**Kick-off memo: unmanned survey catamaran**

Port authorities and survey contractors chart harbours, rivers and reservoirs from crewed launches, which cost too much and can't go near shoals or quay walls. They want a battery-electric catamaran that runs planned lines by itself with a multibeam sonar. We plan 30 boats a year.

**What it must do**
- Survey for 8 hours at 4 knots on one charge, in waves up to 0.5 m. Salt water, 0 to 40 °C, strong sun.
- Carry 60 kg at the sonar's flange. The standard head weighs 12 kg. Its oval body is 224 x 444 mm, and its flange, 104 mm above its face, has six M8 on a 120 mm circle.
- Withstand 300 N of drag on the sonar from ahead, and 225 N from either side on whatever encloses it.
- Survey with the sonar's face no more than 50 mm above the deepest part of the boat, with a free view 70° to each side. Raise it at least 350 mm within 30 s. It must stay level, and work at heights between.
- Carry a 19 inch, 2U survey computer that can be exchanged on the quay without opening the hulls. Its enclosure must bear 600 N of kit laid on it.
- Carry two satellite antennas with 5/8-11 threads, for position and heading.
- Stop all motion at one action by a bystander, with radio and navigation still alive. Those must also survive the loss of any one battery.

**Limits**
- 3.7 m long and 2.1 m wide, for the trailer.
- 0.55 m draft with the sonar raised.
- 650 kg with full payload, for harbour cranes.
- EUR 45,000 to build, without sonar and survey computer.

We are a metalworking and plastics shop. We have no laminating room and nobody trained for one, and no single mould may cost more than EUR 25,000.

The designer's answer:

**Loads I design for**

The full boat should weigh about 580 kg. The hard cases are 512 N of thrust a side, 300 N on the lowered sonar, 3 g slams, and the boat carried on two opposite corners by a wave or a slipped sling.

**1. Hulls without laminating**

Polyethylene hulls could be rotomoulded, but adhesive doesn't hold on it, and bulkheads, floors and drive beds must be bonded in. I choose ASA, which bonds well and stands sun, thermoformed to 8 mm. Its one-sided tools are also the likeliest to stay under EUR 25,000 each.

A hull drawn in one piece, 413 wide at the rim and 710 deep, stretches its section (413 + 1420)/413 = 4.4 times. Split on the centre plane, each half is about 206 deep over 710 and stretches 1.6 times. So there are two halves a hull, with bonded straps behind the seam at keel, stem and transom.

The 5 mm deck seats on bulkheads and hardpoints. Its skirt stands 1.5 mm clear of the hull's rim, and methacrylate paste fills the gap. Eight horizontal fins should damp pitching. They are bonded to unbroken skin, so a lost fin leaves no hole.

**2. Thrust and steering**

One central propeller with a rudder would run in the sonar's wake, and one fault would stop the boat. Two drives 1360 mm apart steer by their difference: 512 N x 0.68 m = 348 N m with one stopped.

An inboard motor would heat a closed plastic hull and need a shaft seal through it. Each motor therefore sits in a submerged aluminium tube cooled by the sea, and drives directly without gears, which also saves the price of two gearboxes.

- Torque: 2000 W at 1300 rpm gives 14.7 N m. Survey speed should take about 0.8 kW a side.
- Thrust: the front 6203 bearing takes it ahead. (9.95 kN/0.74 kN)³ million turns is about 30,000 h.
- Drive pin, 6 mm: 28 N m peak/15.9 mm = 1.76 kN, or 62 MPa in shear.
- Strut: 512 N x 258 mm = 132 N m at its top, about 2.3 kN on the aft M10 tie rod. An aluminium bed, 100 x 300 x 20, spreads this to two frames bonded to the hull's sides.

Two lip seals with oil between them close the shaft.

**3. Energy, and where it sits**

8 h x 1.85 kW = 14.8 kWh. Four 4.5 kWh packs hold 18, so a day takes 82%. Two stand low and well forward in each hull, against the weight of the drives.

**4. Lowering the sonar without turning it**

A swinging pole tilts the sonar on its way up, so it can't work at heights between. A single 60 mm tube with a key and 0.3 mm of play turns 0.6°. Two 35 mm rods 240 mm apart, with the same play, turn 0.14°. I take the rods, in 316, sliding in acetal bushes.

- Strength: 300 N x 851 mm = 255 N m at the lower bush. Half on each rod gives 30 MPa, and 60 kg hung 90 mm ahead of the screw brings it to about 37, against about 205 MPa yield.
- Stiffness: this sets the diameter. Worked as separate rods, 25 mm ones would lean about 1.1° under the drag, and 1.4° with the full payload as well. At 35 mm they are (35/25)⁴ = 3.8 times as stiff, which with the bushes' play leaves about 0.3° and 0.4°. At 240 mm apart, their bushes and collars clear the cable slot. The motion sensor is dowelled to the sonar's own flange and measures the lean that is left.
- Force: about 92 kg moving is 0.90 kN, and bush friction under drag and the payload's offset adds about 0.33 kN. The 150 W worm motor, 30:40 gears and Tr 20 x 4 screw give 1.7 kN.
- Speed: 20 mm/s, so 400 mm takes 20 s. The screw locks itself and needs no brake.

A formed fairing in two halves encloses the head.

**5. Holding two hulls together**

Two 80 x 60 x 5 crossbeams and two 60 x 60 x 4 rails in 6061 are welded into one frame. Carried on opposite corners, a beam sees (2.85 - 0.97) kN x 500 mm = 0.94 kN m at the rail's weld. With 23,700 mm³ that is 40 MPa, against about 110 MPa for welded 6061.

Four M12 hold each foot. Their sleeves float 3.5 mm each way, so formed hulls needn't match the frame exactly.

**6. Dry rooms for electronics**

The pod ahead of the front beam holds navigation and control. Nothing needs bonding to it, so here rotomoulded polyethylene wins: one seamless shell with one hatch. It grows more than its aluminium coaming, about 1 mm each way at the outer screws over 40 K. The 8 mm holes for M5 leave 1.5 mm.

The survey computer has its own welded aluminium bay. Four plugs and four M8 bolts release it.

**7. Power and cables**

Each hull has a fuse, contactor and motor controller on an aluminium shelf with a finned sink. One cable a hull carries supply, stop signal and data to the pod. Either hull can feed the pod's 12.6 A peak through a 15 A fuse.

The stop button opens both contactor coils and the lift's supply, but leaves the radio on. The sonar's two cables loop from the moving column to a fixed stay.

**Making it, 30 a year**

- Thermoformed ASA: hull halves, decks, fairing, keel and stem straps. Splits and draft let them leave the tool.
- Laser-cut ASA: bulkheads, floors, frames, bearers, transom strap.
- Printed PA12, needing no moulds: fins, camera hood, mast head, round hatches.
- Laser-cut plate, sawn bar and tube in 6061: frame, lift, beds and rings, anodised or powder-coated.
- Folded 5052 sheet: tower covers, bay body, chassis.
- Turned: drive housings, shafts, bushes. The shaft's seal track is ground and hard-chromed.
- Moulded foam: bow fenders. Cut sponge: gaskets.
- Bought: motors, propellers, packs, controllers, pumps, lead screw, gear motor, bearings, seals, cameras, radar, antennas, glands.

**Order of assembly**

1. Set stem strap, floors, soles, and fore and mid bulkheads on the keel strap, and bond on one hull half.
2. Add aft bulkhead, bearers, transom strap and drive bed with its frames, then close with the other half.
3. Fit pumps and hardpoints, then bond decks, fins and fenders.
4. Build the drives on the bench and bolt them under the sterns.
5. Lower power shelves and batteries through the hatches.
6. Bolt on the welded frame, then pod, lift, sonar, dry bay and mast.
7. Lay harnesses, fit covers and fairing, close the hatches, test the stop loop, float and trim.

For service, batteries leave through the deck hatches, a hull unplugs at its fore bulkhead, and a drive comes off at two nuts under the aft round hatch, once its leads are free of the motor controller.

**Check against the brief**

- 8 hours: met on the estimated 1.85 kW with new, warm packs. At 0 °C and with age they give less, and only 18% is spare: their capacity then has to be had from the maker. 4 knots at that power, and 0.5 m waves: to be tested; the 3 g slams still have to be worked out.
- Salt, heat and sun: ASA, 316, coated aluminium and zinc anodes are chosen for them; to be tested.
- 60 kg payload: met, about 1.2 of 1.7 kN at the lift. The standard head fits: six M8 on 120 mm, and 3 mm clear of the fairing's ribs.
- 300 N drag: met in the rods, about 37 MPa with full payload; the screwed joints of the lift's tower are to be tested. 225 N from the side: to be tested on the fairing.
- Sonar face: met by calculation at the expected trim. With the boat level it is 1 mm above the skegs, which are the deepest part, and 1° down by the stern adds about 37 mm at its front edge, which makes 38. The stop collar's height on its rod is set for this: 30 mm lower, it would hold the face at about 68 mm. The limit of 50 holds up to about 1.3° of trim. View: met; the skegs then reach 38 mm below the face, but over 670 mm to the side, where a 70° ray from its edge is already about 200 mm down.
- Raising: met, 400 mm in 20 s. Staying level: missed by about 0.3° at the full 300 N, and 0.4° with full payload; the motion sensor measures it. The buyer must say whether that is level. If it isn't, a stiffer column has to be worked out, which the model doesn't have.
- Survey computer: met, though the bay's nuts need a second spanner under the rails. 600 N spread on its lid: met, about 12 MPa against about 190 MPa yield.
- Antennas: met, on 5/8-11 studs, one on the bow and one aft.
- Stop, and loss of one supply: met by the circuit; the stop loop is tested on every boat.
- Size: met, 3300 x 1850 mm.
- Draft: estimated at about 497 mm with the stern 1° low, and up to 532 with full payload; to be tested.
- Mass: met by calculation, 534 kg, and about 582 with full payload.
- Cost and mould prices: not costed. A priced parts list and toolmakers' quotes must show EUR 45,000 a boat and 25,000 a mould before release. Formed hulls, sawn stock, gearless drives and printed small parts serve it.

Weak spots still open: the boat should float about 1° down by the stern; shifting weight forward has to be worked out. The pod's keel is only some 43 mm above the estimated waterline, and at full payload level with it or a few millimetres under, so waves will slap it: the pod must sit higher, or its shell and six M8 bolts be shown to bear that. Pod and drives have no leak sensors and need them; until then, at service the seal oil must be checked, and the pod opened and searched for water.

design.py (build123d, millimetres) builds the pieces and their assembly, and ends with product, the parts list, where each made piece names the folder of its shop programs. Its other words: bodies: what moves as one, the first standing still; joins: how the copies of a body hold; joints: a tree, each at 0 in the pose drawn; stops: copies that meet at the end of a range; couples: gears, screws, belts and cables; order: each copy with the way it comes from, and how far; show: about six seconds of the product at work; yearly: how many are made in a year; spec: the ratings, loads, sizes and flows of such a product; drives: what moves each axis; tools: tool points with their payload; balances: it walks, flies, swims or balances; unit: two parts of one bought reducer or screw; harnesses: wires and cables with their ends, holds and runs, cut to length. Part 1 of 5:

FILE: design.py
"""Autonomous hydrographic survey catamaran. x to port, y aft from the stems, z up from the skegs."""
from functools import cache
from math import acos, atan2, copysign, cos, degrees, exp, hypot, pi, radians, sin, sqrt, tan

from build123d import *


COARSE = {3: 0.5, 4: 0.7, 5: 0.8, 6: 1, 8: 1.25, 10: 1.5, 12: 1.75, 16: 2}
CLEARANCE = {3: 3.4, 4: 4.5, 5: 5.5, 6: 6.6, 8: 9, 10: 11, 12: 13.5}
UP, DOWN, AFT, AHEAD, PORT, STARBOARD = (0, 0, 1), (0, 0, -1), (0, 1, 0), (0, -1, 0), (1, 0, 0), (-1, 0, 0)

BOLT_SEAT, LEAD_SEAT, SEAT_DEPTH = 16, 28, 1.5  # counterbores that squeeze O-rings 12 x 2 and 24 x 2 by a quarter

# Hulls and decks; their x counts from a hull's centre plane
LENGTH, HULL_X = 3300, 680
WALL, DECK_WALL = 8, 5
GLUE, SEAM, EDGE_R, TRANSOM_R = 0.15, 0.09, 12, 24  # SEAM: half the glue line of a butt joint
KEEL_Z, PAD_Z, CHINE_Z, SHEER_Z, RIM_Z, BEAM_Z, DECK_Z = 30, 460, 510, 700, 740, 840, 900
HULL_HALF, ENTRY, RUN_Y, RUN_TAPER, TRANSOM_Y = 141, (780, 1080), 2100, 0.32, 2780
BILGE = (250, 340, 470)  # height of the turn of the bilge at stem, midships and transom
RAKE, FOREFOOT_R, STEM_R = radians(16), 100, (27, 18)
DIAGONALS = [-840, -720, -600, -490, -400, -330, -275, -235, -205, -180, -155, -130, -105, -80, -55, -25, 10, 55, 110, 180, 270, 380, *range(510, 2900, 140)]
DECK_HALF, DECK_NOSE, BOW, SHOULDER_R, QUARTER_R, SKIRT_DRAFT = 213, 136, radians(25), 400, 40, radians(3)
DECK_NOSE_R, RIM_EASE, KNUCKLE_R, HULL_COVE_R, FULLER = 24, 0.6, (70, 45, 40), 15, 0.9  # FULLER: share of the wall by which an inside radius is the smaller
BOND, BOND_H = 1.5, 25  # gap for methacrylate paste inside the deck's skirt, so that the deck seats on bulkheads and hardpoints and cannot wedge on the rim
STRAP_T, STRAP_DEPTH, TRANSOM_STRAP = 4, 60, [(10, 70), (30, 130), (30, 440)]
FLARE, BOW_FLARE, PAD_HALF, VEE, STERN_PAD = 70.5, 1.6, 60, radians(1.2), (100, 180, 12)  # VEE: draft of transom, stern and pad
BED_Z, DRIVE_BED, BED_Y = PAD_Z + WALL + STERN_PAD[0] / 2 * tan(VEE), (100, 300, 20), 2946  # spreads the drive's moment to two frames
BED_TOP, DRIVE_FRAME_Y, DRIVE_FRAME_T, DRIVE_FRAME_Z, SKIN_SLEEVE = BED_Z + DRIVE_BED[2], (2797, 3070), 15, 590, (20, 4)
TRUNK_HALF, TRUNK_NOSE, TRUNK_LEAN, TROUGH, DECK_SEAM, DECK_R, COVE_R = 185, 194, 14, 50, 895, 15, 7
FENDER_Z, FENDER_HALF, FENDER_NOSE, FENDER_JOINT, FENDER_END = (708, 743, 811, 842), 245, 112, 735, 3240
FIN_Z = 203  # the fins are bonded in a jig on the unbroken skin: one that is knocked off leaves no hole
FINS = {"bow": [(50, 310, 230, 26), (176, 385, 85, 9)], "stern": [(50, 2510, 230, 26), (198, 2810, 85, 9)]}  # root and tip: x, leading edge, chord, thickness
ROUND_HATCH_Y, ROUND_HATCH_D, ROUND_HATCH_H, ROUND_OPENING, ROUND_PCD = (610, 2860), 220, 19, 150, 184  # the aft one, over the drive's nuts
HATCH_Y, HATCH, OPENING, LID_T, GASKET_T, RING_T = (1280, 1960), (310, 660), (240, 590), 4, 6, 15
LID_GAP, HATCH_SPACER, LID_SPACER, ROUND_SEAT = 4, 18, 10, 7  # spacers stop each lid where its sponge gasket is squeezed by a third
HATCH_SCREWS = [(x, y) for x in (-140, 140) for y in (-291, -97, 97, 291)] + [(0, -315), (0, 315)]
PANEL_T, BULKHEAD_Y, FLOOR_Y, FRAME_OPENING = 10, (890, 1615, 3180), (610, 1265), (208, 460)
SOLE_Z, SOLE_T, BATTERY, BATTERY_Y, BATTERY_LUGS = 200, 10, (200, 400, 400), (800, 1270), [(x, y) for x in (-55, 55) for y in (-215, 215)]  # well forward, for level trim
BATTERY_PLUG, CHARGE_AT, ISOLATOR_AT = (-45, 160), (38, -168), (0, -125)  # the fore battery's charging socket and isolator lie under the round hatch
BATTERY_STOPS, STOP_PIN = [(-34.5, -205.2), (34.5, -205.2)], (10, 30)  # two pins stop the fore battery under the deck and centre it by its lugs
PUMP_Y, PUMP_FEET, OUTLET_Z = (1552, 2200), [(-52, 0), (52, 0)], 785  # a pump and its water switch on each side of the watertight bulkhead
PUMP_SOLE, PUMP_FLOOR_Y = (150, 110), (2150, 2240)
VENT_Y, VENT_D, BREATHER_D = (1480, 2330), 32, 12
SHELF_Z, SHELF_T, SHELF_Y, SHELF_HALF, BEARER_Y, BEARER_T, BEARER_H, SHELF_SCREW_X = 600, 8, (1715, 2075), 112, (1727, 1935), 15, 60, 100
FUSE_AT, CONTACTOR_AT, CONTROLLER_AT, HULL_BOARD_AT = (-56, 1790), (-62, 1887), (0, 2010), (55, 1835)
FUSE_FEET, CONTACTOR_FEET, CONTROLLER_FEET = [(0, -46), (0, 46)], [(-38, 0), (38, 0)], [(x, y) for x in (-98, 98) for y in (-40, 40)]
SINK, SINK_BASE, SINK_RIB, SINK_FINS, FAN, FAN_PITCH = (170, 116, 45), 8, 11, (11, 2.5), (120, 25), 105  # under the motor controller
SINK_SCREWS, FAN_SCREWS = ([(x, y) for x in (-reach, reach) for y in (-FAN_PITCH / 2, FAN_PITCH / 2)] for reach in (30, FAN_PITCH / 2))
HULL_BOARD, CONTROL_BOARD, BOARD_T, BOARD_R, BOARD_HOLE, STANDOFF = (84, 180), (230, 100), 1.6, 3, 3.2, 10
HULL_BOARD_HOLES = [(x, y) for x in (-37, 37) for y in (-85, 0, 85)]
CONTROL_BOARD_HOLES = [(x, y) for x in (-110, 0, 110) for y in (-45, 45)]
HULL_PLUGS = {"J1": (24, 74, "PACK GND"), "J2": (18, -74, "BAT LEAK RUN GND A B"), "J3": (-32, 62, "RUN GND"), "J4": (-22, 82, "A B GND"), "J5": (-20, -76, "PUMP1 GND WET1"),
              "J6": (8, 78, "PUMP2 GND WET2"), "J7": (-8, 82, "FAN COOL")}  # x, y, nets by pin
CONTROL_PLUGS = {"J1": (-90, -32, "BAT LEAK1 RUN GND A B"), "J2": (92, -34, "BAT LEAK2 RUN GND A B"), "J3": (12, -36, "COMPUTER GND A B"), "J4": (-24, 34, "BAY GND"),
                 "J5": (94, 33, "M1 - - M2 PULSE AUX GND"), "J6": (0, 34, "AUX GND TOP"), "J7": (22, 34, "AUX GND LOW"), "J8": (72, 34, "AUX GND A B"),
                 "J9": (48, 34, "AUX AUX AUX AUX RED RED GREEN GREEN"), "J10": (-96, 34, "KEY GND AUX STOP")}
HEADER_PEG, HEADER_PEGS = 3, {2: (6.2, -3), 6: (10.9, -3)}  # Mega-Fit headers, by their pins
SPLIT_GLANDS = {"Power gland": (25, 7.8), "Link gland": (32, 11), "Signal gland": (20, 6), "Stop gland": (20, 5), "Sensor gland": (20, 3.6)}  # thread, cable; the holes pass finished lugs and plugs
GLAND_FLATS, GLAND_THREAD, GLAND_NUT_H = {12: 17, 20: 24, 25: 29, 32: 36}, 14, 5
MID_GLANDS = {"plus": (-70, 720, "Power gland"), "minus": (-20, 720, "Power gland"), "pump": (85, 680, "Signal gland"), "link": (135, 730, "Link gland")}  # x, z
LINK_SOCKET, LINK_D = (0, 735), 10.8  # in the fore bulkhead: here a hull unplugs from the pod, and the plug passes the cable tube
TUBE_Y, TUBE_Z, TUBE_D, TUBE_WALL, TUBE_X, GROMMET_D = 762, 806, 25, 2, (340, 500), 32
DRAFT_MARKS, MARK, MARK_AFT, MARK_T = (325, 425, 525, 625), (130, 20), (16, 40), 1.2  # raised on a bonded strip

# Drives; their z runs aft from the front end of the motor tube, and their y is up
DRIVE_Y, DRIVE_Z, DRIVE_D, STATOR_D, MOTOR_TUBE, NOSE_L, TAIL_L, SPIGOT, FLAT = 2905, 190, 114, 100, 170, 115, 47, 20, 54
ORING_AT, ORING_GROOVE, RADIAL_AT, END_FLOAT = 15, (4, 95.2), 6, 0.3
RELIEF_D, RELIEF_L, RAMP_L = 102, 9, 3  # the O-rings pass the screw holes unsqueezed
TRACK_D, SEALS, SEAL_W, OIL_D = 22, {"Inner": (35, 8), "Outer": (40, 40)}, 7, 36  # each seal's diameter and place in the tail; oil fills the room between them
BEARING_W, WASHER_AT, THRUST_WASHER = 12, 223, (16, 32, 3)
TAIL_CONE, OIL_PORT_AT = [(35, TAIL_L), (DRIVE_D / 2, 14, 20), (DRIVE_D / 2, 0)], 38
STACK, STACK_AT, ROTOR_D, KEY = 100, 35, 61, (8, 7, 40)
SHAFT = [(17.01, 8), (22, 20), (24.96, 35), (30, 135), (25.01, 150), (TRACK_D, 164), (15.9, WASHER_AT), (12, 278), (0, 303)]  # each diameter and where it starts; bearing seats k5 to m5
CENTRE_DEPTH, PIN_D, PIN_AT, HUB_AT, HUB_L, HUB_D, PROP_PITCH, CAMBER = 2.5, 6, 231, WASHER_AT + THRUST_WASHER[2], 56, 64, 220, 0.03
BLADE = [(22, 46, 13), (45, 54, 11), (70, 61, 9), (95, 62, 7), (118, 54, 5.5), (136, 38, 4), (146, 16, 2.5)]  # radius, chord, thickness
PROP_TURN = (-5, 78)
STRUT, STRUT_AT, ROD_AT, LEAD_AT, LEAD_BORE, LEAD_UP = (34, 94), -48, (-77, -45), -18, 22, 34
STRUT_L = PAD_Z - STERN_PAD[2] - DRIVE_Z - FLAT
GUARD_D, GUARD_W, GUARD_T, SPIDER_T, SPIDER_PCD, SPOKES = 330, 50, 3, 5, 54, 6
SKEG_T, SKEG_SCREWS, SKEG_END, ANODE_AT = 12, (-75, -30), 295, (-5, 42)

# Frame
BEAM_Y, BEAM, BEAM_END, CAP_T = (860, 3150), (80, 60, 5), 858, 3
BEAM_MITRE, BOX_R = 20, 3
FOOT_BOLTS, HARDPOINT, EYE_PAD = (50, 130), (380, 60, 40), (140, 60, 20)
BEAM_SLEEVE, RAIL_SLEEVE, SLEEVE_WALL = 25, 16, 3  # welded in, so that the bolts do not crush the box sections; each foot floats 3.5 each way
FOOT_WASHER, BEAM_PLUG_X = (13, 35, 5), 382  # a screw closes each hole that vents the front beam for welding
RAIL_X, RAIL = 150, (60, 60, 4)
RAIL_Y = (BEAM_Y[0] + BEAM[0] / 2, BEAM_Y[1] - BEAM[0] / 2)

# Pod
POD_HALF, POD_NOSE, POD_SWEEP, POD_BACK, POD_Z, POD_BROW_Z, POD_KEEL_Z, POD_CHINE_Z, POD_KEEL = 366, 128, 270, 810, 1106, 1066, 492, 724, 24
POD_BROW_R, POD_FOOT_R, POD_RAKE, POD_HOLLOW, POD_KNUCKLE = 45, 90, (0.6, 0.47), 2.65, (340, 220)
POD_WALL = 6
POD_BUTTOCKS = [0, 6, 13, 21, 31, 44, 60, 80, 104, 132, 164, 200, 240, 281, 323, POD_HALF]
POD_HATCH_Y, POD_HATCH, POD_OPENING, COAMING_T, POD_KNOBS = 632, (480, 304), (370, 250), 10, [(x, y) for x in (-209, 209) for y in (-118, 118)]
COAMING_SCREWS = [(x, y) for x in (-150, -50, 50, 150) for y in (-138, 138)] + [(x, y) for x in (-197, 197) for y in (-85, 0, 85)]  # their heads lie under the lid's gasket
COAMING_SEAL, COAMING_GAP, POD_GASKET, FLOAT_HOLE, WIDE_WASHER = 2, 1.7, (406, 292), 8, (5.3, 15, 2)  # the shell's holes leave it 1.5 to grow each way
POD_PLATE, POD_PLATE_Z, POD_LID_T, POD_BOLTS = (460, 250, 10), 920, 8, [(x, z) for x in (-160, 0, 160) for z in (815, 1020)]
POD_GLAND_Z, GLAND_WINDOW, POD_BREATHER = 965, (326, 44), (270, 1020)
POD_GLANDS = {"stop": (-140, "Stop gland"), "mast": (-106, "Signal gland"), "bay net": (-72, "Signal gland"), "bay power": (-38, "Signal gland"), "top switch": (-4, "Sensor gland"),
              "low switch": (30, "Sensor gland"), "lamps": (64, "Signal gland"), "radar": (98, "Signal gland"), "lift": (138, "Power gland")}
CHASSIS, CHASSIS_Z, CHASSIS_T, GUSSET = (350, 240, 260), 780, 3, (25, 70)
CONTROL_BOARD_Y, COMPUTER_Y, COMPUTER, COMPUTER_FEET = 722, 614, (240, 88, 55), [(x, y) for x in (-130, 130) for y in (-30, 30)]
HOOD_Y, HOOD_Z, HOOD_HALF = (90, 300), (981, 1123), (77, 87)
HOOD_SCREWS, HOOD_SEAT = [(x, y) for x in (-58, 58) for y in (222, 280)], 13
CAMERA, CAMERA_Y, CAMERA_Z, CAMERA_SCREW = 104, 138, 1051, 35
ANTENNA_Y, ANTENNA_Z = (170, 2740), (1144, 1213)
UNC_5_8, UNS_1 = (15.875, 2.309), (25.4, 1.814)  # 5/8-11 UNC survey antenna thread, 1-14 UNS marine antenna thread

# Lift; its y counts from the screw
LIFT_Y, ROD_Y, ROD_D, COLUMN_TOP, STROKE = 1375, 120, 35, 1717, (-200, 200)
PLATE_T, TOP_Z, TOWER_Z, TOWER_HALF, TOWER_LEAN, TOWER_Y, COVER_T = 12, 1368, 1383, 81, radians(8), 170, 2
BASE_Z = DECK_Z + PLATE_T
WINDOW_HALF, WINDOW_Z = 52, (930, 1302)
POST, POSTS, SWITCH_POST, POST_HOLES = 20, [(x, y) for x in (-68, 68) for y in (-158, 158)], (-53, ROD_Y), range(952, 1341, 97)
BASE_BOLT_Y, BUSH_D, BUSH_FLANGE, BUSH_L, BUSH_PLAY = 187, 45, (53, 20), 18, 0.3
CLIP_GROOVE = (42.5, 1.85)  # DIN 471 for 45
HOUSING_PCD, NUT_PCD, GEAR_Z, GEAR_W, MODULE, TEETH, PINION_AT = 78, 44, 954, 16, 2, (30, 40), (56, -42)
BACKLASH, WHEEL_BORE, PINION_HUB = 0.15, 32, (30, 14, 12)
GEAR_GUARD_R, GEAR_GUARD_T, GEAR_GUARD_FEET = (35, 46), 2.5, [(-56, 0), (48, 30)]
SCREW_LEAD, SCREW_FLATS, WORM_RATIO = 4, 14, 7.5  # Tr 20 x 4, ISO 2904
PILLARS, MOTOR_PLATE_Z, MOTOR_PLATE_T, GEARBOX_HOLES = [(45, -90), (112, -90), (112, 10)], 987, 6, [(x, y) for x in (-22, 22) for y in (-22, 22)]
CONDUIT_Y, CONDUIT_D, CONDUIT_TOP, STAY_AT, STAY_D, STAY_L = 67, 25, 1390, (242, 67), 18, 330
LOOPS = {"sonar": (3.3, 9.5), "probe": (-5.2, 5.5)}  # the cables in the conduit: place, diameter
YOKE_Z, YOKE_T, NECK_CAP_T, STUB, STUB_Y, FLANGE_Z, FLANGE_T, SONAR_PCD, SONAR_Z = 485, 20, 15, (50, 5), -55, 305, 10, 120, 201
SONAR, SONAR_OFFSET = (112, 222, 84), -35  # half width, half length and height of the head; like the places below, from the stub
FLANGE_POSTS, FLANGE_POST_D, FLANGE_WINDOW, COLUMN_ANODE = [(x, SONAR_OFFSET + y) for x in (-50, 50) for y in (-222, 222)], 20, (80, 100, 130), (0, -215)
MOTION_Y, MOTION, MOTION_FEET, MOTION_PEGS, MOTION_PLUG_Y = -92, (50, 40), [(-37, 0), (37, 0)], [(0, -15), (0, 15)], -150  # the motion sensor is dowelled to the sonar's own flange
RADAR_Y, RADAR_Z, RADAR, RADAR_PLATE, RADAR_FOOT_X = 1215, 1460, (168, 104, 32), (226, 110, 5), 50
RADAR_HOLES, LAMPS = [(x, z) for x in (-65, 65) for z in (-35, 35)], [(x, z) for x in (-99, 99) for z in (-24, 24)]
TOP_CABLE_HOLE, LOOP_SLOT_AT, LOOP_SLOT, ANGLE = (42, -60), (16, 64), (80, 42), (25, 5)

# Sonar fairing: z, half width, nose, widest place, tail
FAIRING = [(192, 95, 1080, 1250, 1490), (207, 142, 1015, 1240, 1560), (235, 184, 965, 1230, 1615), (277, 202, 940, 1225, 1640), (314, 180, 970, 1240, 1625), (335, 130, 1075, 1300, 1600),
           (358, 93, 1170, 1365, 1580), (400, 83, 1198, 1385, 1572), (450, 80, 1206, 1389, 1570), (510, 80, 1206, 1390, 1570)]
FAIRING_WALL, FAIRING_Z, FAIRING_EDGE = 5, 206, 14
RIB_T, RIB_Z = 15, SONAR_Z + SONAR[2]  # a rib in each half takes the water's load to the sonar flange

# Dry bay, mast and aerials
BAY, BAY_Y, BAY_T, BAY_END, BAY_END_T, BAY_BOLT_Y, BAY_RIM_T = (400, 620, 220), 1900, 4, 275, 6, 294, 16
BAY_SCREWS = [(x, y) for x in (-182, 182) for y in (-249, -83, 83, 249)] + [(0, -264), (0, 264)]
BAY_SOCKETS = {"net": (-170, 120, "M12 8"), "supply": (-170, 70, "M12 power 2"), "probe": (170, 60, "M8 4"), "sonar": (170, 110, "M12 8")}  # the bay unplugs outside
COUPLER_D, COUPLER_ENDS, BAY_BREATHER = 25, (14, -22), (0, 170)
RACK, RACK_FEET = (180, 482.6, 88), [(x, y) for x in (-60, 60) for y in (-232.5, 232.5)]  # 19 inch, 2 U, IEC 60297
MAST_Y, MAST_FOOT, MAST_FOOT_Y, MAST_BOLT_Y, LEG_X, LEG_D, HEAD_Z, HEAD_PLATE_T, HEAD = 2900, (360, 300, 8), 2830, 125, 100, 40, 1116, 6, (310, 136, 146)
HEAD_SCREWS, SIDE_CAMERA_Z, STOP_AT, KEY_AT = [(x, y) for x in (-70, 70) for y in (-58, 58)], 1198, (80, 1200), (10, 1200)
HEAD_GASKET_T, HEAD_GAP = 3, 2
HEAD_VENT, HEAD_VENT_SCREWS = (-132, 1172), [(0, -22), (0, 22)]
HEAD_GLANDS = {"camera": (-45, -40), "stop": (45, -40)}
RADIO_Y, RADIO, RADIO_FEET = 2780, (170, 110, 50), [(x, y) for x in (-94, 94) for y in (-40, 40)]
AERIAL_RAIL, AERIAL_Z, AERIAL_T, AERIAL_SLOT, AERIAL_PITCH, SPACER_X, WHIP_X = (940, 50, 50), 960, 3, (125, 26), 172, (-435, 0, 435), 372

# ---------------------------------------------------------------- shared shapes
def across(y):
    """The plane square to the boat at station y: its x is the boat's x, its y is up, its normal points forward."""
    return Plane.XZ.offset(-y)


def block(x0, x1, y0, y1, z0, z1):
    return Solid.make_box(x1 - x0, y1 - y0, z1 - z0, Plane((x0, y0, z0)))


def grid(xs, ys):
    return [(x, y) for x in xs for y in ys]


def both(v):
    return (-v, v)


def circle_of(d, count, first=0, centre=(0, 0)):
    return [(centre[0] + d / 2 * cos(radians(first + 360 * k / count)), centre[1] + d / 2 * sin(radians(first + 360 * k / count))) for k in range(count)]


def outline(corners):
    """A face through corners (x, y) or (x, y, radius)."""
    with BuildSketch() as sketch:
        with BuildLine():
            Polyline(*[c[:2] for c in corners], close=True)
        make_face()
        for c in corners:
            if len(c) > 2:
                fillet(sketch.vertices().sort_by_distance((*c[:2], 0))[0], c[2])
    face = sketch.sketch.face()
    return face if face.normal_at().Z > 0 else -face


def hole(at, along, d, depth, **more):
    return {"at": tuple(at), "along": tuple(along), "d": d, "depth": depth, **more}


def tapped(at, along, size, length, pitch=None):
    lead = pitch or COARSE[size]
    return hole(at, along, round(size - lead, 1), length + 3 * lead, tap=size, tap_depth=length, **({"pitch": pitch} if pitch else {}))


def sunk(at, along, size, depth):
    """Clearance hole with the countersink of ISO 10642."""
    return hole(at, along, CLEARANCE[size], depth + size, countersink=round(2.24 * size, 2))


def drill(holes):
    """Hole feature: drilled, and tapped, reamed or countersunk as listed."""
    cutters = []
    for h in holes:
        r, mouth = h.get("ream", h["d"]) / 2, h.get("countersink", 0) / 2
        start = [(h["tap"] / 2, -1), (h["tap"] / 2, h["tap_depth"]), (r, h["tap_depth"])] if "tap" in h else [(mouth, -1), (mouth, 0), (r, mouth - r)] if mouth else [(r, -1)]
        corners = [(0, -1), *start, (r, h["depth"]), (0, h["depth"] + 0.6 * r)]
        cutters.append(Plane(h["at"], z_dir=h["along"]) * Solid.revolve(Face(Wire.make_polygon([(x, 0, z) for x, z in corners])), 360, Axis.Z))
    add(cutters, mode=Mode.SUBTRACT)


def turn(corners, mode=Mode.ADD):
    """Revolve feature about z, through corners (radius, z)."""
    revolve(Plane.XZ * outline(corners), Axis.Z, mode=mode)


def circles(spots, d, mode=Mode.SUBTRACT):
    with Locations(*spots):
        Circle(d / 2, mode=mode)


def pegs(spots, d, z0, z1, mode=Mode.ADD):
    with Locations(*[(x, y, z0) for x, y in spots]):
        Cylinder(d / 2, z1 - z0, align=(Align.CENTER, Align.CENTER, Align.MIN), mode=mode)


def case(w, l, z0, z1, r, at=(0, 0), mode=Mode.ADD):
    extrude(Pos(*at, z0) * outline([(-w / 2, -l / 2, r), (w / 2, -l / 2, r), (w / 2, l / 2, r), (-w / 2, l / 2, r)]), z1 - z0, mode=mode)


def cut_through(body, plane):
    """The body's section on a plane, laid flat."""
    face = plane.to_local_coords(body.intersect(plane * Face.make_rect(8000, 8000)).faces().sort_by(SortBy.AREA)[-1])
    return face if face.normal_at().Z > 0 else -face


def gear_outline(teeth):
    """Involute spur teeth at 20 degrees."""
    pitch = MODULE * teeth / 2
    base, root, tip = pitch * cos(radians(20)), pitch - 1.25 * MODULE, pitch + MODULE
    involute = lambda r: tan(acos(min(base / r, 1))) - acos(min(base / r, 1))
    half = lambda r: (pi * MODULE / 2 - BACKLASH) / (2 * pitch) + involute(pitch) - involute(r)
    spot = lambda r, k, side: (r * cos(2 * pi * k / teeth + side * half(r)), r * sin(2 * pi * k / teeth + side * half(r)))
    radii = [root + (tip - root) * n / 5 for n in range(6)]
    edges = []
    for k in range(teeth):
        edges += [Edge.make_spline([Vector(spot(r, k, -1)) for r in radii]), Edge.make_line(spot(tip, k, -1), spot(tip, k, 1)),
                  Edge.make_spline([Vector(spot(r, k, 1)) for r in radii[::-1]]), Edge.make_line(spot(root, k, 1), spot(root, k + 1, -1))]
    return Face(Wire(edges))


def inside(point, u, v, depth):
    """The point that lies depth under the surface point(u, v)."""
    along, round_ = point(u + 1e-4, v) - point(u - 1e-4, v), point(u, v + 1e-4) - point(u, v - 1e-4)
    return point(u, v) - along.normalized().cross(round_.normalized()).normalized() * depth


def deck_plan(half, nose, stern, inset, nose_r, vee=VEE, ease=0, slope=0):
    """Plan of a deck edge: round nose, straight bows, round shoulders, square stern.
    It lies inset under a skin of that slope; with ease, its bows and corners stand back by so much."""
    step_in = inset * cos(slope)
    tip = nose - nose_r * (1 / sin(BOW) - 1) + step_in / sin(BOW) + 1.5 * ease
    shoulder, half, stern = SHOULDER_R + half - DECK_HALF, half - step_in, stern - step_in
    radius = lambda r, k: r + (ease - inset * (k - hypot(cos(slope), k * sin(slope))) / cos(slope)) / (k - 1)
    side = [(half, tip + half / tan(BOW), radius(shoulder, 1 / cos(BOW / 2))), (half, stern - half * tan(vee), radius(QUARTER_R, sqrt(2)))]
    return outline([(0, tip, radius(nose_r, 1 / sin(BOW))), *side, *[(0, stern)] * bool(vee), *[(-x, y, r) for x, y, r in side[::-1]]])


# ---------------------------------------------------------------- hull lines
def hull_half_breadth(y, z):
    aft, up = (y - stem_y(z)) * cos(RAKE), z - KEEL_Z
    to_foot = Vector(y - FOREFOOT_R, z - KEEL_Z - FOREFOOT_R)
    in_foot = to_foot.X < 0 and to_foot.X * sin(RAKE) + to_foot.Y * cos(RAKE) < 0
    edge = max(FOREFOOT_R - to_foot.length if in_foot else min(aft, up), 0)
    fade = 1 - (1 - min(edge / FOREFOOT_R, 1)) ** 4
    high, aft_body = up / (SHEER_Z - KEEL_Z), (max(y - RUN_Y, 0) / (TRANSOM_Y - RUN_Y)) ** 2 / (1 + (max(y - TRANSOM_Y, 0) / 700) ** 2)
    entry = 1 - (1 - min(max(aft, 0) / (ENTRY[0] + (ENTRY[1] - ENTRY[0]) * high), 1)) ** 2.2
    reach = BILGE[1] + (BILGE[0] - BILGE[1]) * max(1 - y / ENTRY[1], 0) ** 2 + (BILGE[2] - BILGE[1]) * aft_body
    bilge = 1 - (1 - min(max(up, 0) / reach, 1)) ** 3.2
    return sqrt((HULL_HALF * entry * (1 - RUN_TAPER * aft_body) * bilge * fade) ** 2 + (STEM_R[0] + (STEM_R[1] - STEM_R[0]) * high) * FOREFOOT_R / 2 * fade)


def stem_y(z):
    return FOREFOOT_R - FOREFOOT_R / cos(RAKE) + (z - KEEL_Z - FOREFOOT_R) * tan(RAKE)


def hull_point(s, v):
    """s runs down the stem, round the forefoot and along the keel (0 where that begins); v along a diagonal, -1 to 1 from side to side."""
    swing = min(max(-s / FOREFOOT_R, 0), pi / 2 + RAKE)
    rise = max(-s - swing * FOREFOOT_R, 0)
    y = FOREFOOT_R * (1 - sin(swing)) + max(s, 0) + rise * sin(RAKE)
    z = KEEL_Z + FOREFOOT_R * (1 - cos(swing)) + rise * cos(RAKE)
    climb = (DECK_Z - z) * v * v * (0.25 + 0.75 * v * v)
    return Vector(copysign(hull_half_breadth(y + climb, z + climb), v) if v else 0, y + climb, z + climb)


@cache
def canoe_body(inset):
    """The slender lower hull, inset under its skin; the transom is that of its left half."""
    sections = []
    for s in DIAGONALS:
        points = [inside(hull_point, s, k / 22, inset) for k in range(-22, 23)]
        if s in (DIAGONALS[0], DIAGONALS[-1]):
            points = [p.project_to_plane(Plane(points[22], z_dir=(0, 1, -1))) for p in points]
        sections.append(Wire([Edge.make_spline(points, parameters=list(range(45))), Edge.make_line(points[-1], points[0])]))
    with BuildPart() as body:
        add(Solid.make_loft(sections))
        split(bisect_by=Plane((0, TRANSOM_Y, 0), z_dir=(-sin(VEE), -cos(VEE), 0)).offset(inset))
        split(bisect_by=Plane.XY.offset(SHEER_Z + 10), keep=Keep.BOTTOM)
    return body.part


def skirt_plan(z, inset, ease=0):
    """The deck's skirt at height z; the hull's rim lies one wall and a glue line further in."""
    lean = (z - SHEER_Z) * tan(SKIRT_DRAFT)
    return Plane.XY.offset(z) * deck_plan(DECK_HALF - lean, DECK_NOSE + lean / sin(BOW), LENGTH - lean, inset, DECK_NOSE_R, ease=ease)


def flare_body(inset):
    """The flared topsides, with the rim that the deck laps and the overhang above the drive."""
    lap, pad_edge = DECK_WALL + BOND, PAD_Z + PAD_HALF * tan(VEE)
    rows = [(SHEER_Z, 0), (CHINE_Z, FLARE), (pad_edge, DECK_HALF - lap - PAD_HALF)]
    slopes = [-SKIRT_DRAFT, *[atan2(b[1] - a[1], a[0] - b[0]) for a, b in zip(rows, rows[1:])], pi / 2 - 1e-4]
    knuckles = []
    for (z, cut), upper, lower, r, tilt in zip(rows, slopes, slopes[1:], KNUCKLE_R, (0, 0, VEE)):
        reach, mean, knuckle = r / cos((lower - upper) / 2), (lower + upper) / 2, []
        for slope in [upper + (lower - upper) * share for share in (0, 0.05, 0.2, 0.5, 0.8, 0.95, 1)]:
            back, height = cut + reach * cos(mean) - r * cos(slope), z + reach * sin(mean) - (r - inset) * sin(slope)
            bow_back = (BOW_FLARE + inset / 800) * back - (BOW_FLARE - 1) * inset * (1 - cos(slope))  # keeps the wall even where the bow flares more
            plan = deck_plan(DECK_HALF - lap - back, DECK_NOSE + lap + bow_back / sin(BOW), LENGTH - lap - back, inset, DECK_NOSE_R - lap, ease=RIM_EASE, slope=slope)
            knuckle.append((Plane.XY.offset(height) * plan).rotate(Axis((PAD_HALF, 0, pad_edge), AHEAD), degrees(tilt)).wire())
        knuckles.append(knuckle)
    rim, (sheer, chine, pad) = skirt_plan(RIM_Z + 30, lap + inset, RIM_EASE).wire(), knuckles
    strakes = [Solid.make_loft(wires, ruled=len(wires) == 2) for wires in ([rim, sheer[0]], sheer, [sheer[-1], chine[0]], chine + pad)]
    return strakes[0].fuse(*strakes[1:], glue=True)


@cache
def half_hull_body(inset):
    """The left half: canoe body and flare, and the cove between them."""
    canoe = canoe_body(inset).solid()
    transom = canoe.faces().filter_by(GeomType.PLANE).sort_by(Axis.Y)[-1]
    canoe = canoe.fillet(TRANSOM_R - (1 + FULLER) / 2 * inset, [e for e in transom.edges() if e.center().Z < SHEER_Z - 1])
    canoe, flare = (body.solid().split(Plane.YZ) for body in (canoe, flare_body(inset)))
    body = (canoe + flare).solid()
    return body.fillet(HULL_COVE_R + inset, [e for e in new_edges(canoe, flare, combined=body) if e.center().X > 0.1])


@cache
def hull_section(y):
    """What a bulkhead at station y fills of the hull, above the keel strap."""
    half = cut_through(half_hull_body(WALL + GLUE), across(y))
    section = Sketch() + half + -half.rotate(Axis.Y, 180)
    if y < TRANSOM_Y:
        section -= Face.make_rect(600, 2 * (KEEL_Z + STRAP_DEPTH + GLUE)) - cut_through(canoe_body(WALL + STRAP_T + 2 * GLUE), across(y))
    return section.face()


@cache
def deck_body(inset, below=0):
    """Skirt and two chamfered trunks; the crossbeams lie in the gap between the trunks and behind the aft one."""
    side = inset / cos(atan2(TRUNK_LEAN, DECK_Z - BEAM_Z))
    levels = [(z, TRUNK_LEAN * (z - BEAM_Z) / (DECK_Z - BEAM_Z)) for z in (BEAM_Z - inset - 1, DECK_Z - inset)]
    with BuildPart() as body:
        loft([skirt_plan(SHEER_Z - below, inset), skirt_plan(BEAM_Z - inset, inset)], ruled=True)
        fillet(body.edges().group_by(Axis.Z)[-1], DECK_R - FULLER * inset)
    for front, back in ((None, BEAM_Y[0] - TROUGH), (BEAM_Y[0] + TROUGH, BEAM_Y[1] - TROUGH)):
        sections = []
        for z, lean in levels:
            step_in = lean + side
            corners = [(x * (TRUNK_HALF - step_in), y, QUARTER_R + 12 - step_in) for x, y in ((-1, front + step_in), (1, front + step_in), (1, back - step_in), (-1, back - step_in))] if front else None
            sections.append(Plane.XY.offset(z) * (outline(corners) if front else deck_plan(TRUNK_HALF - lean, TRUNK_NOSE + lean, back - lean, side, 18, 0)))
        with BuildPart() as trunk:
            loft(sections, ruled=True)
            fillet(trunk.edges().group_by(Axis.Z)[-1], DECK_R - FULLER * inset)
        body.part += trunk.part
    ledge = max(body.part.faces(), key=lambda face: len(face.inner_wires()))
    return body.part.solid().fillet(COVE_R + inset, [edge for wire in ledge.inner_wires() for edge in wire.edges()])


# ---------------------------------------------------------------- pod and fairing lines
def pod_sweep(x):
    return (hypot(x / POD_HALF, 0.6) - 0.6) / (hypot(1, 0.6) - 0.6)


def pod_bow(x, z):
    sweep = pod_sweep(x)
    return Vector(x, POD_NOSE + POD_SWEEP * sweep + (POD_RAKE[0] + (POD_RAKE[1] - POD_RAKE[0]) * sweep) * (POD_BROW_Z - z), z)


def pod_deck(x, y):
    """The foredeck, which rises from the brow to the knuckle."""
    nose, knuckle = pod_bow(x, POD_BROW_Z).Y, POD_KNUCKLE[0] + POD_KNUCKLE[1] * pod_sweep(x)
    return Vector(x, y, POD_BROW_Z + (POD_Z - POD_BROW_Z) * (y - nose) / (knuckle - nose))


def pod_bottom(y, x):
    """The hollow V from keel to chine."""
    out = (hypot(x, POD_KEEL) - POD_KEEL) / (hypot(POD_HALF, POD_KEEL) - POD_KEEL)
    return Vector(x, y, POD_KEEL_Z + (POD_CHINE_Z - POD_KEEL_Z) * (1 - exp(-POD_HOLLOW * out)) / (1 - exp(-POD_HOLLOW)))


def on_buttock(point, x):
    source = x
    for _ in range(12):
        source += x - point(source).X
    return point(source)


@cache
def pod_body(inset):
    sections = []
    for x in [-x for x in POD_BUTTOCKS[:0:-1]] + POD_BUTTOCKS:
        x *= 1 - inset / POD_HALF
        top, bottom = POD_Z - inset, on_buttock(lambda u: inside(pod_bottom, 0, u, inset), x).Z
        brow, knuckle = POD_BROW_Z - 0.72 * inset, POD_KNUCKLE[0] + POD_KNUCKLE[1] * pod_sweep(x)
        a, b = (on_buttock(lambda u: inside(pod_bow, u, z, inset), x) for z in (brow, bottom))
        nose, foot = (a.Y + (b.Y - a.Y) * (z - a.Z) / (b.Z - a.Z) for z in (brow, bottom))
        corners = [(POD_BACK - inset, top, 20), (knuckle, top, 200), (nose, brow, POD_BROW_R), (foot, bottom, POD_FOOT_R), (POD_BACK - inset, bottom, 30)]
        sections.append(Plane.YZ.offset(x) * outline([(y, z, r - inset) for y, z, r in corners]))
    with BuildPart() as body:
        loft(sections)
        fillet(body.faces().sort_by(Axis.X)[0].edges() + body.faces().sort_by(Axis.X)[-1].edges(), EDGE_R - inset)
    return body.part


@cache
def fairing_lines():
    """Fair curves through the rows: height and half width, then nose, widest place and tail."""
    steps = list(range(len(FAIRING)))
    return [Edge.make_spline([Vector(*r[part]) for r in FAIRING], parameters=steps) for part in (slice(0, 2), slice(2, 5))]


def fairing_point(angle, row):
    size, (nose, widest, tail) = (Vector(line.geom_adaptor().Value(row)) for line in fairing_lines())
    middle = (nose + tail) / 2
    return Vector(size.Y * sin(angle), middle - (tail - nose) / 2 * cos(angle) + (widest - middle) * sin(angle) ** 2, size.X)


@cache
def fairing_body(inset):
    """Between the last two rows the neck is parallel, so that it lies on the yoke."""
    sections, last = [], 2 * len(FAIRING) - 4
    for k in range(last + 1):
        points = [inside(fairing_point, 2 * pi * (n - 8) / 32, k / 2, inset) for n in range(32)]
        if k in (0, last):
            points = [Vector(p.X, p.Y, FAIRING[-2][0] if k else points[0].Z) for p in points]
        sections.append(Wire([Edge.make_spline(points, periodic=True, parameters=list(range(33)))]))
    blend = [sections[-1].translate((0, 0, rise)) for rise in (6, 12)]
    return Solid.make_loft(sections + blend).fuse(Solid.extrude(Face(blend[-1]), (0, 0, FAIRING[-1][0] - FAIRING[-2][0])), glue=True).solid()


# ---------------------------------------------------------------- drilled holes, by piece
def skirt_x(z):
    return DECK_HALF - (z - SHEER_Z) * tan(SKIRT_DRAFT)


def skirt_normal(side):
    return Vector(side * cos(SKIRT_DRAFT), 0, sin(SKIRT_DRAFT))


def radial(z):
    """Places and outward directions of the four screws round an end of the motor tube."""
    return [(Vector(x, y, z), Vector(x, y, 0).normalized()) for x, y in circle_of(DRIVE_D, 4, 45)]


def oil_ports():
    """Places and outward directions of the plugs that fill, drain and pressure-test the room between the shaft seals"""
    (r0, z0), (r1, z1, _) = TAIL_CONE[:2]
    return [(Vector(0, way * (r0 + (r1 - r0) * (z0 - OIL_PORT_AT) / (z0 - z1)), OIL_PORT_AT), Vector(0, way * (z0 - z1), r1 - r0).normalized()) for way in both(1)]


def hood_screws():
    """Places and outward directions of the hood's screws on the pod's foredeck."""
    return [(pod_deck(x, y), inside(pod_deck, x, y, -1) - pod_deck(x, y)) for x, y in HOOD_SCREWS]


def fairing_screws(side):
    neck = len(FAIRING) - 2
    spots = [(fairing_point(side * radians(a), neck), inside(fairing_point, side * radians(a), neck, -1)) for a in (62, 118)]
    return [(Vector(p.X, p.Y, YOKE_Z - FAIRING_EDGE), Vector(q.X - p.X, q.Y - p.Y, 0).normalized()) for p, q in spots]


def deck_holes(beam_y, screws):
    return [hole((x, beam_y, BEAM_Z), DOWN, CLEARANCE[12], 10) for bolt in FOOT_BOLTS for x in both(bolt)] + [hole((x, y, DECK_Z), DOWN, CLEARANCE[6], 10) for x, y in screws]


def beam_holes(aft):
    feet = [hole((x + dx, 0, way * BEAM[1] / 2), (0, 0, -way), BEAM_SLEEVE + 0.25, 10, countersink=BEAM_SLEEVE + 5)  # chamfers for welds that are dressed flush
            for x in both(HULL_X) for bolt in FOOT_BOLTS for dx in both(bolt) for way in both(1)]
    eyes = [hole((x, 0, BEAM[1] / 2), DOWN, 25, 10) for x in both(HULL_X)]
    vents = [tapped((x, -BEAM[0] / 2, 0), AFT, 8, 8) for x in both(BEAM_PLUG_X) if not aft]
    return feet + eyes + vents + [hole((x, 0, BEAM[1] / 2), DOWN, RAIL_SLEEVE + 0.25, 65) for x in SPACER_X if aft]


RAIL_BOLTS = [centre + dy for centre, half in ((LIFT_Y, BASE_BOLT_Y), (BAY_Y, BAY_BOLT_Y), (MAST_FOOT_Y, MAST_BOLT_Y)) for dy in both(half)]
SOLE_Y = (BATTERY_Y[0] - BATTERY[1] / 2 - 35, BULKHEAD_Y[1])
POD_BROW_HOLE = hole((0, 160, 1067), (0, cos(radians(40)), -sin(radians(40))), 44, 30)
STRUT_HOLES = [*[(y, CLEARANCE[10]) for y in ROD_AT], (LEAD_AT, LEAD_BORE)]
STRUT_SEATS = {BOLT_SEAT: ROD_AT, LEAD_SEAT: [LEAD_AT]}
HOLES = {
    "hull": [hole((0, DRIVE_Y + z, PAD_Z), UP, max(d, SKIN_SLEEVE[0] + 0.25), 15) for z, d in STRUT_HOLES],
    "fore deck": lambda side: [hole((side * skirt_x(TUBE_Z), TUBE_Y, TUBE_Z), (-side, 0, 0), GROMMET_D, 15), *deck_holes(BEAM_Y[0], circle_of(ROUND_PCD, 4, 45, (0, ROUND_HATCH_Y[0])))],
    "main deck": lambda side: [*[hole((side * skirt_x(OUTLET_Z), y, OUTLET_Z), -skirt_normal(side), d, 15) for d, stations in ((16, PUMP_Y), (VENT_D + 0.5, VENT_Y)) for y in stations],
                               *deck_holes(BEAM_Y[1], [(x, at + y) for at in HATCH_Y for x, y in HATCH_SCREWS] + circle_of(ROUND_PCD, 4, 45, (0, ROUND_HATCH_Y[1])))],
    "fore bulkhead": [hole((*LINK_SOCKET, PANEL_T), DOWN, COUPLER_D + 0.5, 14)],
    "mid bulkhead": [tapped((x, z, PANEL_T), DOWN, SPLIT_GLANDS[kind][0], 14, 1.5) for x, z, kind in MID_GLANDS.values()],
    "battery sole": [*[tapped((x, at + y, SOLE_T), DOWN, 6, 13) for at in BATTERY_Y for x, y in BATTERY_LUGS], *[tapped((x, PUMP_Y[0] + y, SOLE_T), DOWN, 5, 13) for x, y in PUMP_FEET],
                     *[hole((x, BATTERY_Y[0] + y, SOLE_T), DOWN, STOP_PIN[0] - 0.2, 14, ream=STOP_PIN[0]) for x, y in BATTERY_STOPS]],
    "pump sole": [tapped((x, y, SOLE_T), DOWN, 5, 13) for x, y in PUMP_FEET],
    "heat sink": [*[tapped((x, y, 0), DOWN, 5, 12) for x, y in SINK_SCREWS], *[tapped((x, y, -SINK[2]), UP, 4, 13) for x, y in FAN_SCREWS]],
    "bearer": [hole((x, SHELF_Z, BEARER_T / 2), AHEAD, 3.3, 16) for x in both(SHELF_SCREW_X)],
    "power shelf": [*[tapped((at[0] + x, at[1] + y, SHELF_T), DOWN, 5, 11) for at, feet in ((FUSE_AT, FUSE_FEET), (CONTACTOR_AT, CONTACTOR_FEET), (CONTROLLER_AT, CONTROLLER_FEET)) for x, y in feet],
                    *[tapped((HULL_BOARD_AT[0] + x, HULL_BOARD_AT[1] + y, SHELF_T), DOWN, 3, 10) for x, y in HULL_BOARD_HOLES],
                    *[sunk((CONTROLLER_AT[0] + x, CONTROLLER_AT[1] + y, SHELF_T), DOWN, 5, SHELF_T) for x, y in SINK_SCREWS]],
    "stern pad": [hole((0, y, 0), UP, d, 15) for y, d in STRUT_HOLES],
    "drive bed": [hole((0, y, 0), UP, d, DRIVE_BED[2] + 3) for y, d in STRUT_HOLES],
    "strut": [hole((0, y, z), way, d, STRUT_L / 2 + 2) for z, way in ((0, UP), (STRUT_L, DOWN)) for y, d in STRUT_HOLES],
    "hardpoint": [tapped((x, 0, HARDPOINT[2]), DOWN, 12, 26) for bolt in FOOT_BOLTS for x in both(bolt)],
    "eye pad": [tapped((0, 0, EYE_PAD[2]), DOWN, 16, 25), *[hole((x, 0, EYE_PAD[2]), DOWN, CLEARANCE[12], 25) for x in both(FOOT_BOLTS[0])]],
    "hatch ring": [tapped((x, y, RING_T), DOWN, 6, 9) for x, y in HATCH_SCREWS],
    "round ring": [tapped((x, y, RING_T), DOWN, 6, 9) for x, y in circle_of(ROUND_PCD, 4, 45)],
    "motor tube": [sunk(p, -n, 4, 6) for z in (RADIAL_AT, MOTOR_TUBE - RADIAL_AT) for p, n in radial(z)],
    "drive nose": [*[tapped(p - n * (DRIVE_D - RELIEF_D) / 2, -n, 4, 10) for p, n in radial(RADIAL_AT)], *[tapped((0, FLAT, z), AHEAD, 10, 21) for z in ROD_AT], *[tapped((0, -FLAT, z), AFT, 6, 18) for z in SKEG_SCREWS],
                   hole((0, FLAT, LEAD_AT), AHEAD, LEAD_BORE, 30), hole((0, LEAD_UP, SPIGOT), DOWN, 20, SPIGOT - LEAD_AT)],
    "drive tail": [*[tapped(p - n * (DRIVE_D - RELIEF_D) / 2, -n, 4, 10) for p, n in radial(-RADIAL_AT)], *[tapped((x, y, TAIL_L), DOWN, 4, 11) for x, y in circle_of(SPIDER_PCD, 4, 45)],
                   *[hole(p, -n, 5, 31, tap=6, tap_depth=10) for p, n in oil_ports()]],
    "propeller shaft": [hole((8, 0, PIN_AT), STARBOARD, PIN_D - 0.2, 20, ream=PIN_D)],
    "guard spider": [sunk((x, y, SPIDER_T), DOWN, 4, SPIDER_T) for x, y in circle_of(SPIDER_PCD, 4, 45)],
    "guard ring": [hole((0, -GUARD_D / 2, GUARD_W / 2), AFT, CLEARANCE[5], 8)],
    "skeg": [*[hole((z, DRIVE_Z - FLAT, SKEG_T / 2), AHEAD, CLEARANCE[6], 20) for z in SKEG_SCREWS], tapped((MOTOR_TUBE + TAIL_L + GUARD_W / 2, DRIVE_Z - GUARD_D / 2, SKEG_T / 2), AHEAD, 5, 12),
             tapped((*ANODE_AT, SKEG_T), DOWN, 6, 15)],
    "front beam": beam_holes(False),
    "aft beam": beam_holes(True),
    "frame rail": [hole((0, y, RAIL[1] / 2), DOWN, RAIL_SLEEVE + 0.25, 65) for y in RAIL_BOLTS],
    "pod plate": [hole((x, z, 0), UP, CLEARANCE[8], 13) for x, z in POD_BOLTS],
    "pod shell": [POD_BROW_HOLE, *[hole((side * POD_HALF, TUBE_Y, TUBE_Z), (-side, 0, 0), GROMMET_D, 12) for side in both(1)],
                  *[hole((x, POD_BACK, z), AHEAD, CLEARANCE[8], 12) for x, z in POD_BOLTS], *[hole((x, POD_BACK, POD_GLAND_Z), AHEAD, SPLIT_GLANDS[kind][0] + 0.5, 10) for x, kind in POD_GLANDS.values()],
                  hole((POD_BREATHER[0], POD_BACK, POD_BREATHER[1]), AHEAD, BREATHER_D + 0.5, 10),
                  *[hole((x, POD_HATCH_Y + y, POD_Z), DOWN, FLOAT_HOLE, 10) for x, y in COAMING_SCREWS], *[hole(p, -n, 6, 10) for p, n in hood_screws()]],
    "pod coaming": [*[tapped((x, y, COAMING_T), DOWN, 6, 13) for x, y in POD_KNOBS], *[sunk((x, y, COAMING_T), DOWN, 5, COAMING_T) for x, y in COAMING_SCREWS]],
    "lift base": [*[sunk((x, y, 0), UP, 6, PLATE_T) for x, y in (*POSTS, SWITCH_POST, *PILLARS)], sunk((*STAY_AT, 0), UP, 8, PLATE_T),
                  *[tapped((x, y, PLATE_T), DOWN, 5, 15) for x, y in circle_of(HOUSING_PCD, 4, 45) + GEAR_GUARD_FEET]],
    "tower top": [*[sunk((x, y, PLATE_T), DOWN, 6, PLATE_T) for x, y in (*POSTS, SWITCH_POST)], *[tapped((x, RADAR_Y + RADAR_PLATE[2] + 17 - LIFT_Y, PLATE_T), DOWN, 5, 15) for x in both(RADAR_FOOT_X)]],
    "tower post": [tapped((0, 0, 0), UP, 6, 16), tapped((0, 0, TOP_Z - BASE_Z), DOWN, 6, 16), *[tapped((0, -POST / 2, z - BASE_Z), AFT, 5, 23) for z in POST_HOLES]],
    "motor pillar": [tapped((0, 0, 0), UP, 6, 16), tapped((0, 0, MOTOR_PLATE_Z - BASE_Z), DOWN, 6, 16)],
    "cable stay": [tapped((0, 0, 0), UP, 8, 16)],
    "motor plate": [sunk((PINION_AT[0] + x, PINION_AT[1] + y, 0), UP, 5, MOTOR_PLATE_T) for x, y in GEARBOX_HOLES],
    "bearing housing": [hole((x, y, 0), UP, CLEARANCE[5], 10) for x, y in circle_of(HOUSING_PCD, 4, 45)],
    "rail spacer": [hole((0, 0, 0), UP, CLEARANCE[8], AERIAL_Z - DECK_Z + 2)],
    "nut sleeve": [tapped((x, y, GEAR_Z - BASE_Z), DOWN, 5, 10) for x, y in circle_of(NUT_PCD, 4)],
    "lift wheel": [hole((x, y, GEAR_W), DOWN, CLEARANCE[5], 20) for x, y in circle_of(NUT_PCD, 4)],
    "lift pinion": [tapped((15, 0, -7), STARBOARD, 5, 12)],
    "column rod": [tapped((0, 0, 0), UP, 10, 20), tapped((0, 0, COLUMN_TOP - YOKE_Z), DOWN, 8, 20)],
    "column head": [sunk((0, y, 8), DOWN, 8, 8) for y in (-ROD_Y, 0, ROD_Y)],
    "column yoke": [*[tapped(p - n * (FAIRING_WALL + GLUE) - Vector(0, LIFT_Y, YOKE_Z - YOKE_T), -n, 5, 14) for side in both(1) for p, n in fairing_screws(side)],
                    *[hole((0, y, YOKE_T), DOWN, d, YOKE_T + 5) for y, d in ((-ROD_Y, CLEARANCE[10]), (ROD_Y, CLEARANCE[10]), (CONDUIT_Y, CONDUIT_D + 0.25))]],
    "fairing rib": [hole((x, y, RIB_T), DOWN, CLEARANCE[8], RIB_T + 3) for x, y in FLANGE_POSTS if x > 0],
    "sonar flange": [tapped((*COLUMN_ANODE, FLANGE_T), DOWN, 6, 13), *[tapped((x, MOTION_Y + y, FLANGE_T), DOWN, 5, 13) for x, y in MOTION_FEET], *[hole((x, MOTION_Y + y, FLANGE_T), DOWN, 3.8, 14, ream=4) for x, y in MOTION_PEGS]],
    "flange post": [tapped((0, 0, 0), UP, 8, FLANGE_Z - RIB_Z + 3)],
    "radar foot": [hole((0, 17, 0), UP, CLEARANCE[5], 7), hole((0, 0, 17), AFT, CLEARANCE[5], 7)],
    "bay front": [hole((x, z, BAY_END_T), DOWN, COUPLER_D + 0.5, 10) for x, z, _ in BAY_SOCKETS.values()],
    "bay back": [hole((*BAY_BREATHER, BAY_END_T), DOWN, BREATHER_D + 0.5, 10)],
    "bay rim": [tapped((x, y, BAY_RIM_T), DOWN, 6, 10) for x, y in BAY_SCREWS],
    "mast foot": [tapped((x, RADIO_Y - MAST_FOOT_Y + y, MAST_FOOT[2]), DOWN, 5, 11) for x, y in RADIO_FEET],
    "mast leg": [tapped((0, 0, 0), UP, 10, 27), tapped((0, 0, HEAD_Z - HEAD_PLATE_T - DECK_Z - MAST_FOOT[2]), DOWN, 10, 27)],
    "head plate": [tapped((0, ANTENNA_Y[1] - MAST_Y, HEAD_PLATE_T), DOWN, UNC_5_8[0], 12, UNC_5_8[1]), *[tapped((x, y, 0), UP, SPLIT_GLANDS["Signal gland"][0], 10, 1.5) for x, y in HEAD_GLANDS.values()]],

    "antenna post": [hole((0, 0, 0), UP, 13.6, 100), tapped((0, 0, 0), UP, UNC_5_8[0], 32, UNC_5_8[1]), tapped((0, 0, ANTENNA_Z[1] - HEAD_Z), DOWN, UNC_5_8[0], 22, UNC_5_8[1])],
}


# ---------------------------------------------------------------- hulls
@cache
def hull_half(side):
    with BuildPart() as half:
        if side < 0:
            mirror(hull_half(1), Plane.YZ)
        else:
            add(half_hull_body(0))
            add(half_hull_body(WALL), mode=Mode.SUBTRACT)
            add(block(SEAM, 300, -10, LENGTH + 10, 0, RIM_Z), mode=Mode.INTERSECT)
            drill(HOLES["hull"])
    return half.part


def make_left_hull_half():
    return hull_half(1)


def make_right_hull_half():
    return hull_half(-1)


STEM = Plane((0, stem_y(KEEL_Z), KEEL_Z), x_dir=(0, sin(RAKE), cos(RAKE)), z_dir=(0, -cos(RAKE), sin(RAKE))).offset(-STRAP_DEPTH)  # the stem strap's own frame
KEEL_STRAP_END, STEM_STRAP_TOP = TRANSOM_Y - TRANSOM_R - 6, 640


def make_keel_strap():
    with BuildPart() as strap:
        add(canoe_body(WALL + GLUE))
        add(block(-HULL_HALF, HULL_HALF, 0, KEEL_STRAP_END, 0, KEEL_Z + STRAP_DEPTH), mode=Mode.INTERSECT)
        add(canoe_body(WALL + GLUE + STRAP_T), mode=Mode.SUBTRACT)
    return strap.part


def make_stem_strap():
    outer = canoe_body(WALL + GLUE).split(STEM).split(Plane.XY.offset(KEEL_Z + STRAP_DEPTH + GLUE)).split(Plane((0, stem_y(STEM_STRAP_TOP), STEM_STRAP_TOP), z_dir=-STEM.x_dir))
    with BuildPart() as strap:
        add(STEM.to_local_coords(outer))
        add(STEM.to_local_coords(canoe_body(WALL + GLUE + STRAP_T)), mode=Mode.SUBTRACT)
    return strap.part


def make_transom_strap():
    with BuildPart() as strap:
        extrude(outline([(x, z, 8) for x, z in TRANSOM_STRAP] + [(-x, z, 8) for x, z in TRANSOM_STRAP[::-1]]), WALL)
    return strap.part


@cache
def deck_shell():
    with BuildPart() as shell:
        add(deck_body(0))
        add(deck_body(DECK_WALL, 20), mode=Mode.SUBTRACT)
    return shell.part


def fore_deck(inboard):
    """The deck is two mouldings that meet under the front beam"""
    with BuildPart() as deck:
        add(deck_shell())
        split(bisect_by=across(DECK_SEAM - SEAM))
        pegs([(0, ROUND_HATCH_Y[0])], ROUND_OPENING, DECK_Z - 20, DECK_Z + 1, Mode.SUBTRACT)
        drill(HOLES["fore deck"](inboard))
    return deck.part


def main_deck(inboard):
    with BuildPart() as deck:
        add(deck_shell())
        split(bisect_by=across(DECK_SEAM + SEAM), keep=Keep.BOTTOM)
        for at in HATCH_Y:
            case(*OPENING, DECK_Z - 20, DECK_Z + 1, 20, (0, at), Mode.SUBTRACT)
        pegs([(0, ROUND_HATCH_Y[1])], ROUND_OPENING, DECK_Z - 20, DECK_Z + 1, Mode.SUBTRACT)
        drill(HOLES["main deck"](inboard))
    return deck.part


def make_starboard_fore_deck():
    return fore_deck(1)


def make_port_fore_deck():
    return fore_deck(-1)


def make_starboard_main_deck():
    return main_deck(1)


def make_port_main_deck():
    return main_deck(-1)


def make_deck_bond():
    """The bead of paste between the hull's rim and the deck's skirt."""
    with BuildPart() as bead:
        loft([skirt_plan(z, DECK_WALL + SEAM) for z in (RIM_Z - BOND_H, RIM_Z)], ruled=True)
        loft([skirt_plan(z, DECK_WALL + BOND - SEAM, RIM_EASE) for z in (RIM_Z - BOND_H - 1, RIM_Z + 1)], ruled=True, mode=Mode.SUBTRACT)
    return bead.part


def bulkhead(narrow_y, holes=(), opening=None):
    """Fills hull and deck at the station where they are narrower."""
    hull, deck = hull_section(narrow_y), cut_through(deck_body(DECK_WALL + GLUE), across(narrow_y))
    with BuildPart() as panel:
        with BuildSketch():
            add(deck.translate((BOND, 0, 0)))
            add(deck.translate((-BOND, 0, 0)), mode=Mode.INTERSECT)
            with Locations((0, RIM_Z + GLUE)):
                Rectangle(600, 300, align=(Align.CENTER, Align.MAX), mode=Mode.SUBTRACT)
            add(hull)
            if opening:
                add(opening, mode=Mode.SUBTRACT)
        extrude(amount=PANEL_T)
        if holes:
            drill(holes)
    return panel.part


def make_fore_bulkhead():
    """A ring frame under the front beam; the fore battery slides through it."""
    half, top = FRAME_OPENING[0] / 2, SOLE_Z + FRAME_OPENING[1]
    return bulkhead(BULKHEAD_Y[0] + 1, HOLES["fore bulkhead"], outline([(-half, SOLE_Z, 4), (half, SOLE_Z, 4), (half, top, 30), (-half, top, 30)]))


def make_mid_bulkhead():
    return bulkhead(BULKHEAD_Y[1] + PANEL_T, HOLES["mid bulkhead"])


def make_aft_bulkhead():
    return bulkhead(BULKHEAD_Y[2] + PANEL_T)


def floor_at(narrow_y):
    section = hull_section(narrow_y)
    with BuildPart() as floor:
        with BuildSketch():
            add(section)
            Rectangle(600, SOLE_Z, align=(Align.CENTER, Align.MIN), mode=Mode.INTERSECT)
            circles([(0, KEEL_Z + WALL + STRAP_T)], 44)  # limber hole
        extrude(amount=PANEL_T)
    return floor.part


def make_fore_floor():
    return floor_at(FLOOR_Y[0] + 1)


def make_floor():
    return floor_at(FLOOR_Y[1] + 1)


def make_pump_floor():
    return floor_at(PUMP_FLOOR_Y[0] + PANEL_T)


def make_aft_floor():
    return floor_at(PUMP_FLOOR_Y[1] + PANEL_T)


def make_pump_sole():
    return cover(PUMP_SOLE, SOLE_T, screws=[(0, 0)], bore=24, holes=HOLES["pump sole"], r=8)


def make_drive_frame():
    """It bridges the drive bed and is bonded up both sides of the hull; bilge water passes beside the bed."""
    section = hull_section(BED_Y)
    with BuildPart() as frame:
        with BuildSketch():
            add(section)
            with Locations((0, BED_TOP)):
                Rectangle(600, DRIVE_FRAME_Z - BED_TOP, align=(Align.CENTER, Align.MIN), mode=Mode.INTERSECT)
        extrude(amount=DRIVE_FRAME_T)
    return frame.part


def make_drive_bed():
    width, length, thickness = DRIVE_BED
    with BuildPart() as bed:
        case(width, length, 0, thickness, 10, (0, BED_Y - DRIVE_Y))
        drill(HOLES["drive bed"])
    return bed.part


def make_skin_sleeve():
    """The tie rods clamp bed, sleeve and stern pad metal to metal."""
    return round_bar(SKIN_SLEEVE[0], BED_Z - PAD_Z, wall=SKIN_SLEEVE[1])


def sink_section():
    (_, width, height), (count, thickness) = SINK, SINK_FINS
    pitch = (width - 2 * SINK_RIB + thickness) / (count + 1)
    with BuildSketch() as sketch:
        Rectangle(width, height, align=(Align.CENTER, Align.MAX))
        with Locations((0, -SINK_BASE)), GridLocations(pitch, 0, count + 1, 1):
            Rectangle(pitch - thickness, height, align=(Align.CENTER, Align.MAX), mode=Mode.SUBTRACT)
    return sketch.sketch.face()


def make_heat_sink():
    with BuildPart() as sink:
        extrude(Plane.YZ * sink_section(), SINK[0] / 2, both=True)
        drill(HOLES["heat sink"])
    return sink.part


def make_battery_sole():
    with BuildPart() as sole:
        with BuildSketch():
            with Locations((0, sum(SOLE_Y) / 2)):
                RectangleRounded(BATTERY[0] - 10, SOLE_Y[1] - SOLE_Y[0], 8)
            with Locations(*[(0, at + y) for at in BATTERY_Y for y in both(100)]):
                RectangleRounded(80, 150, 20, mode=Mode.SUBTRACT)
            circles([(0, PUMP_Y[0])], 24)
        extrude(amount=SOLE_T)
        drill(HOLES["battery sole"])
    return sole.part


def make_bearer():
    section = hull_section(BEARER_Y[1])
    with BuildPart() as bearer:
        with BuildSketch():
            add(section)
            with Locations((0, SHELF_Z - BEARER_H / 2)):
                Rectangle(600, BEARER_H, mode=Mode.INTERSECT)
        extrude(amount=BEARER_T)
        drill(HOLES["bearer"])
    return bearer.part
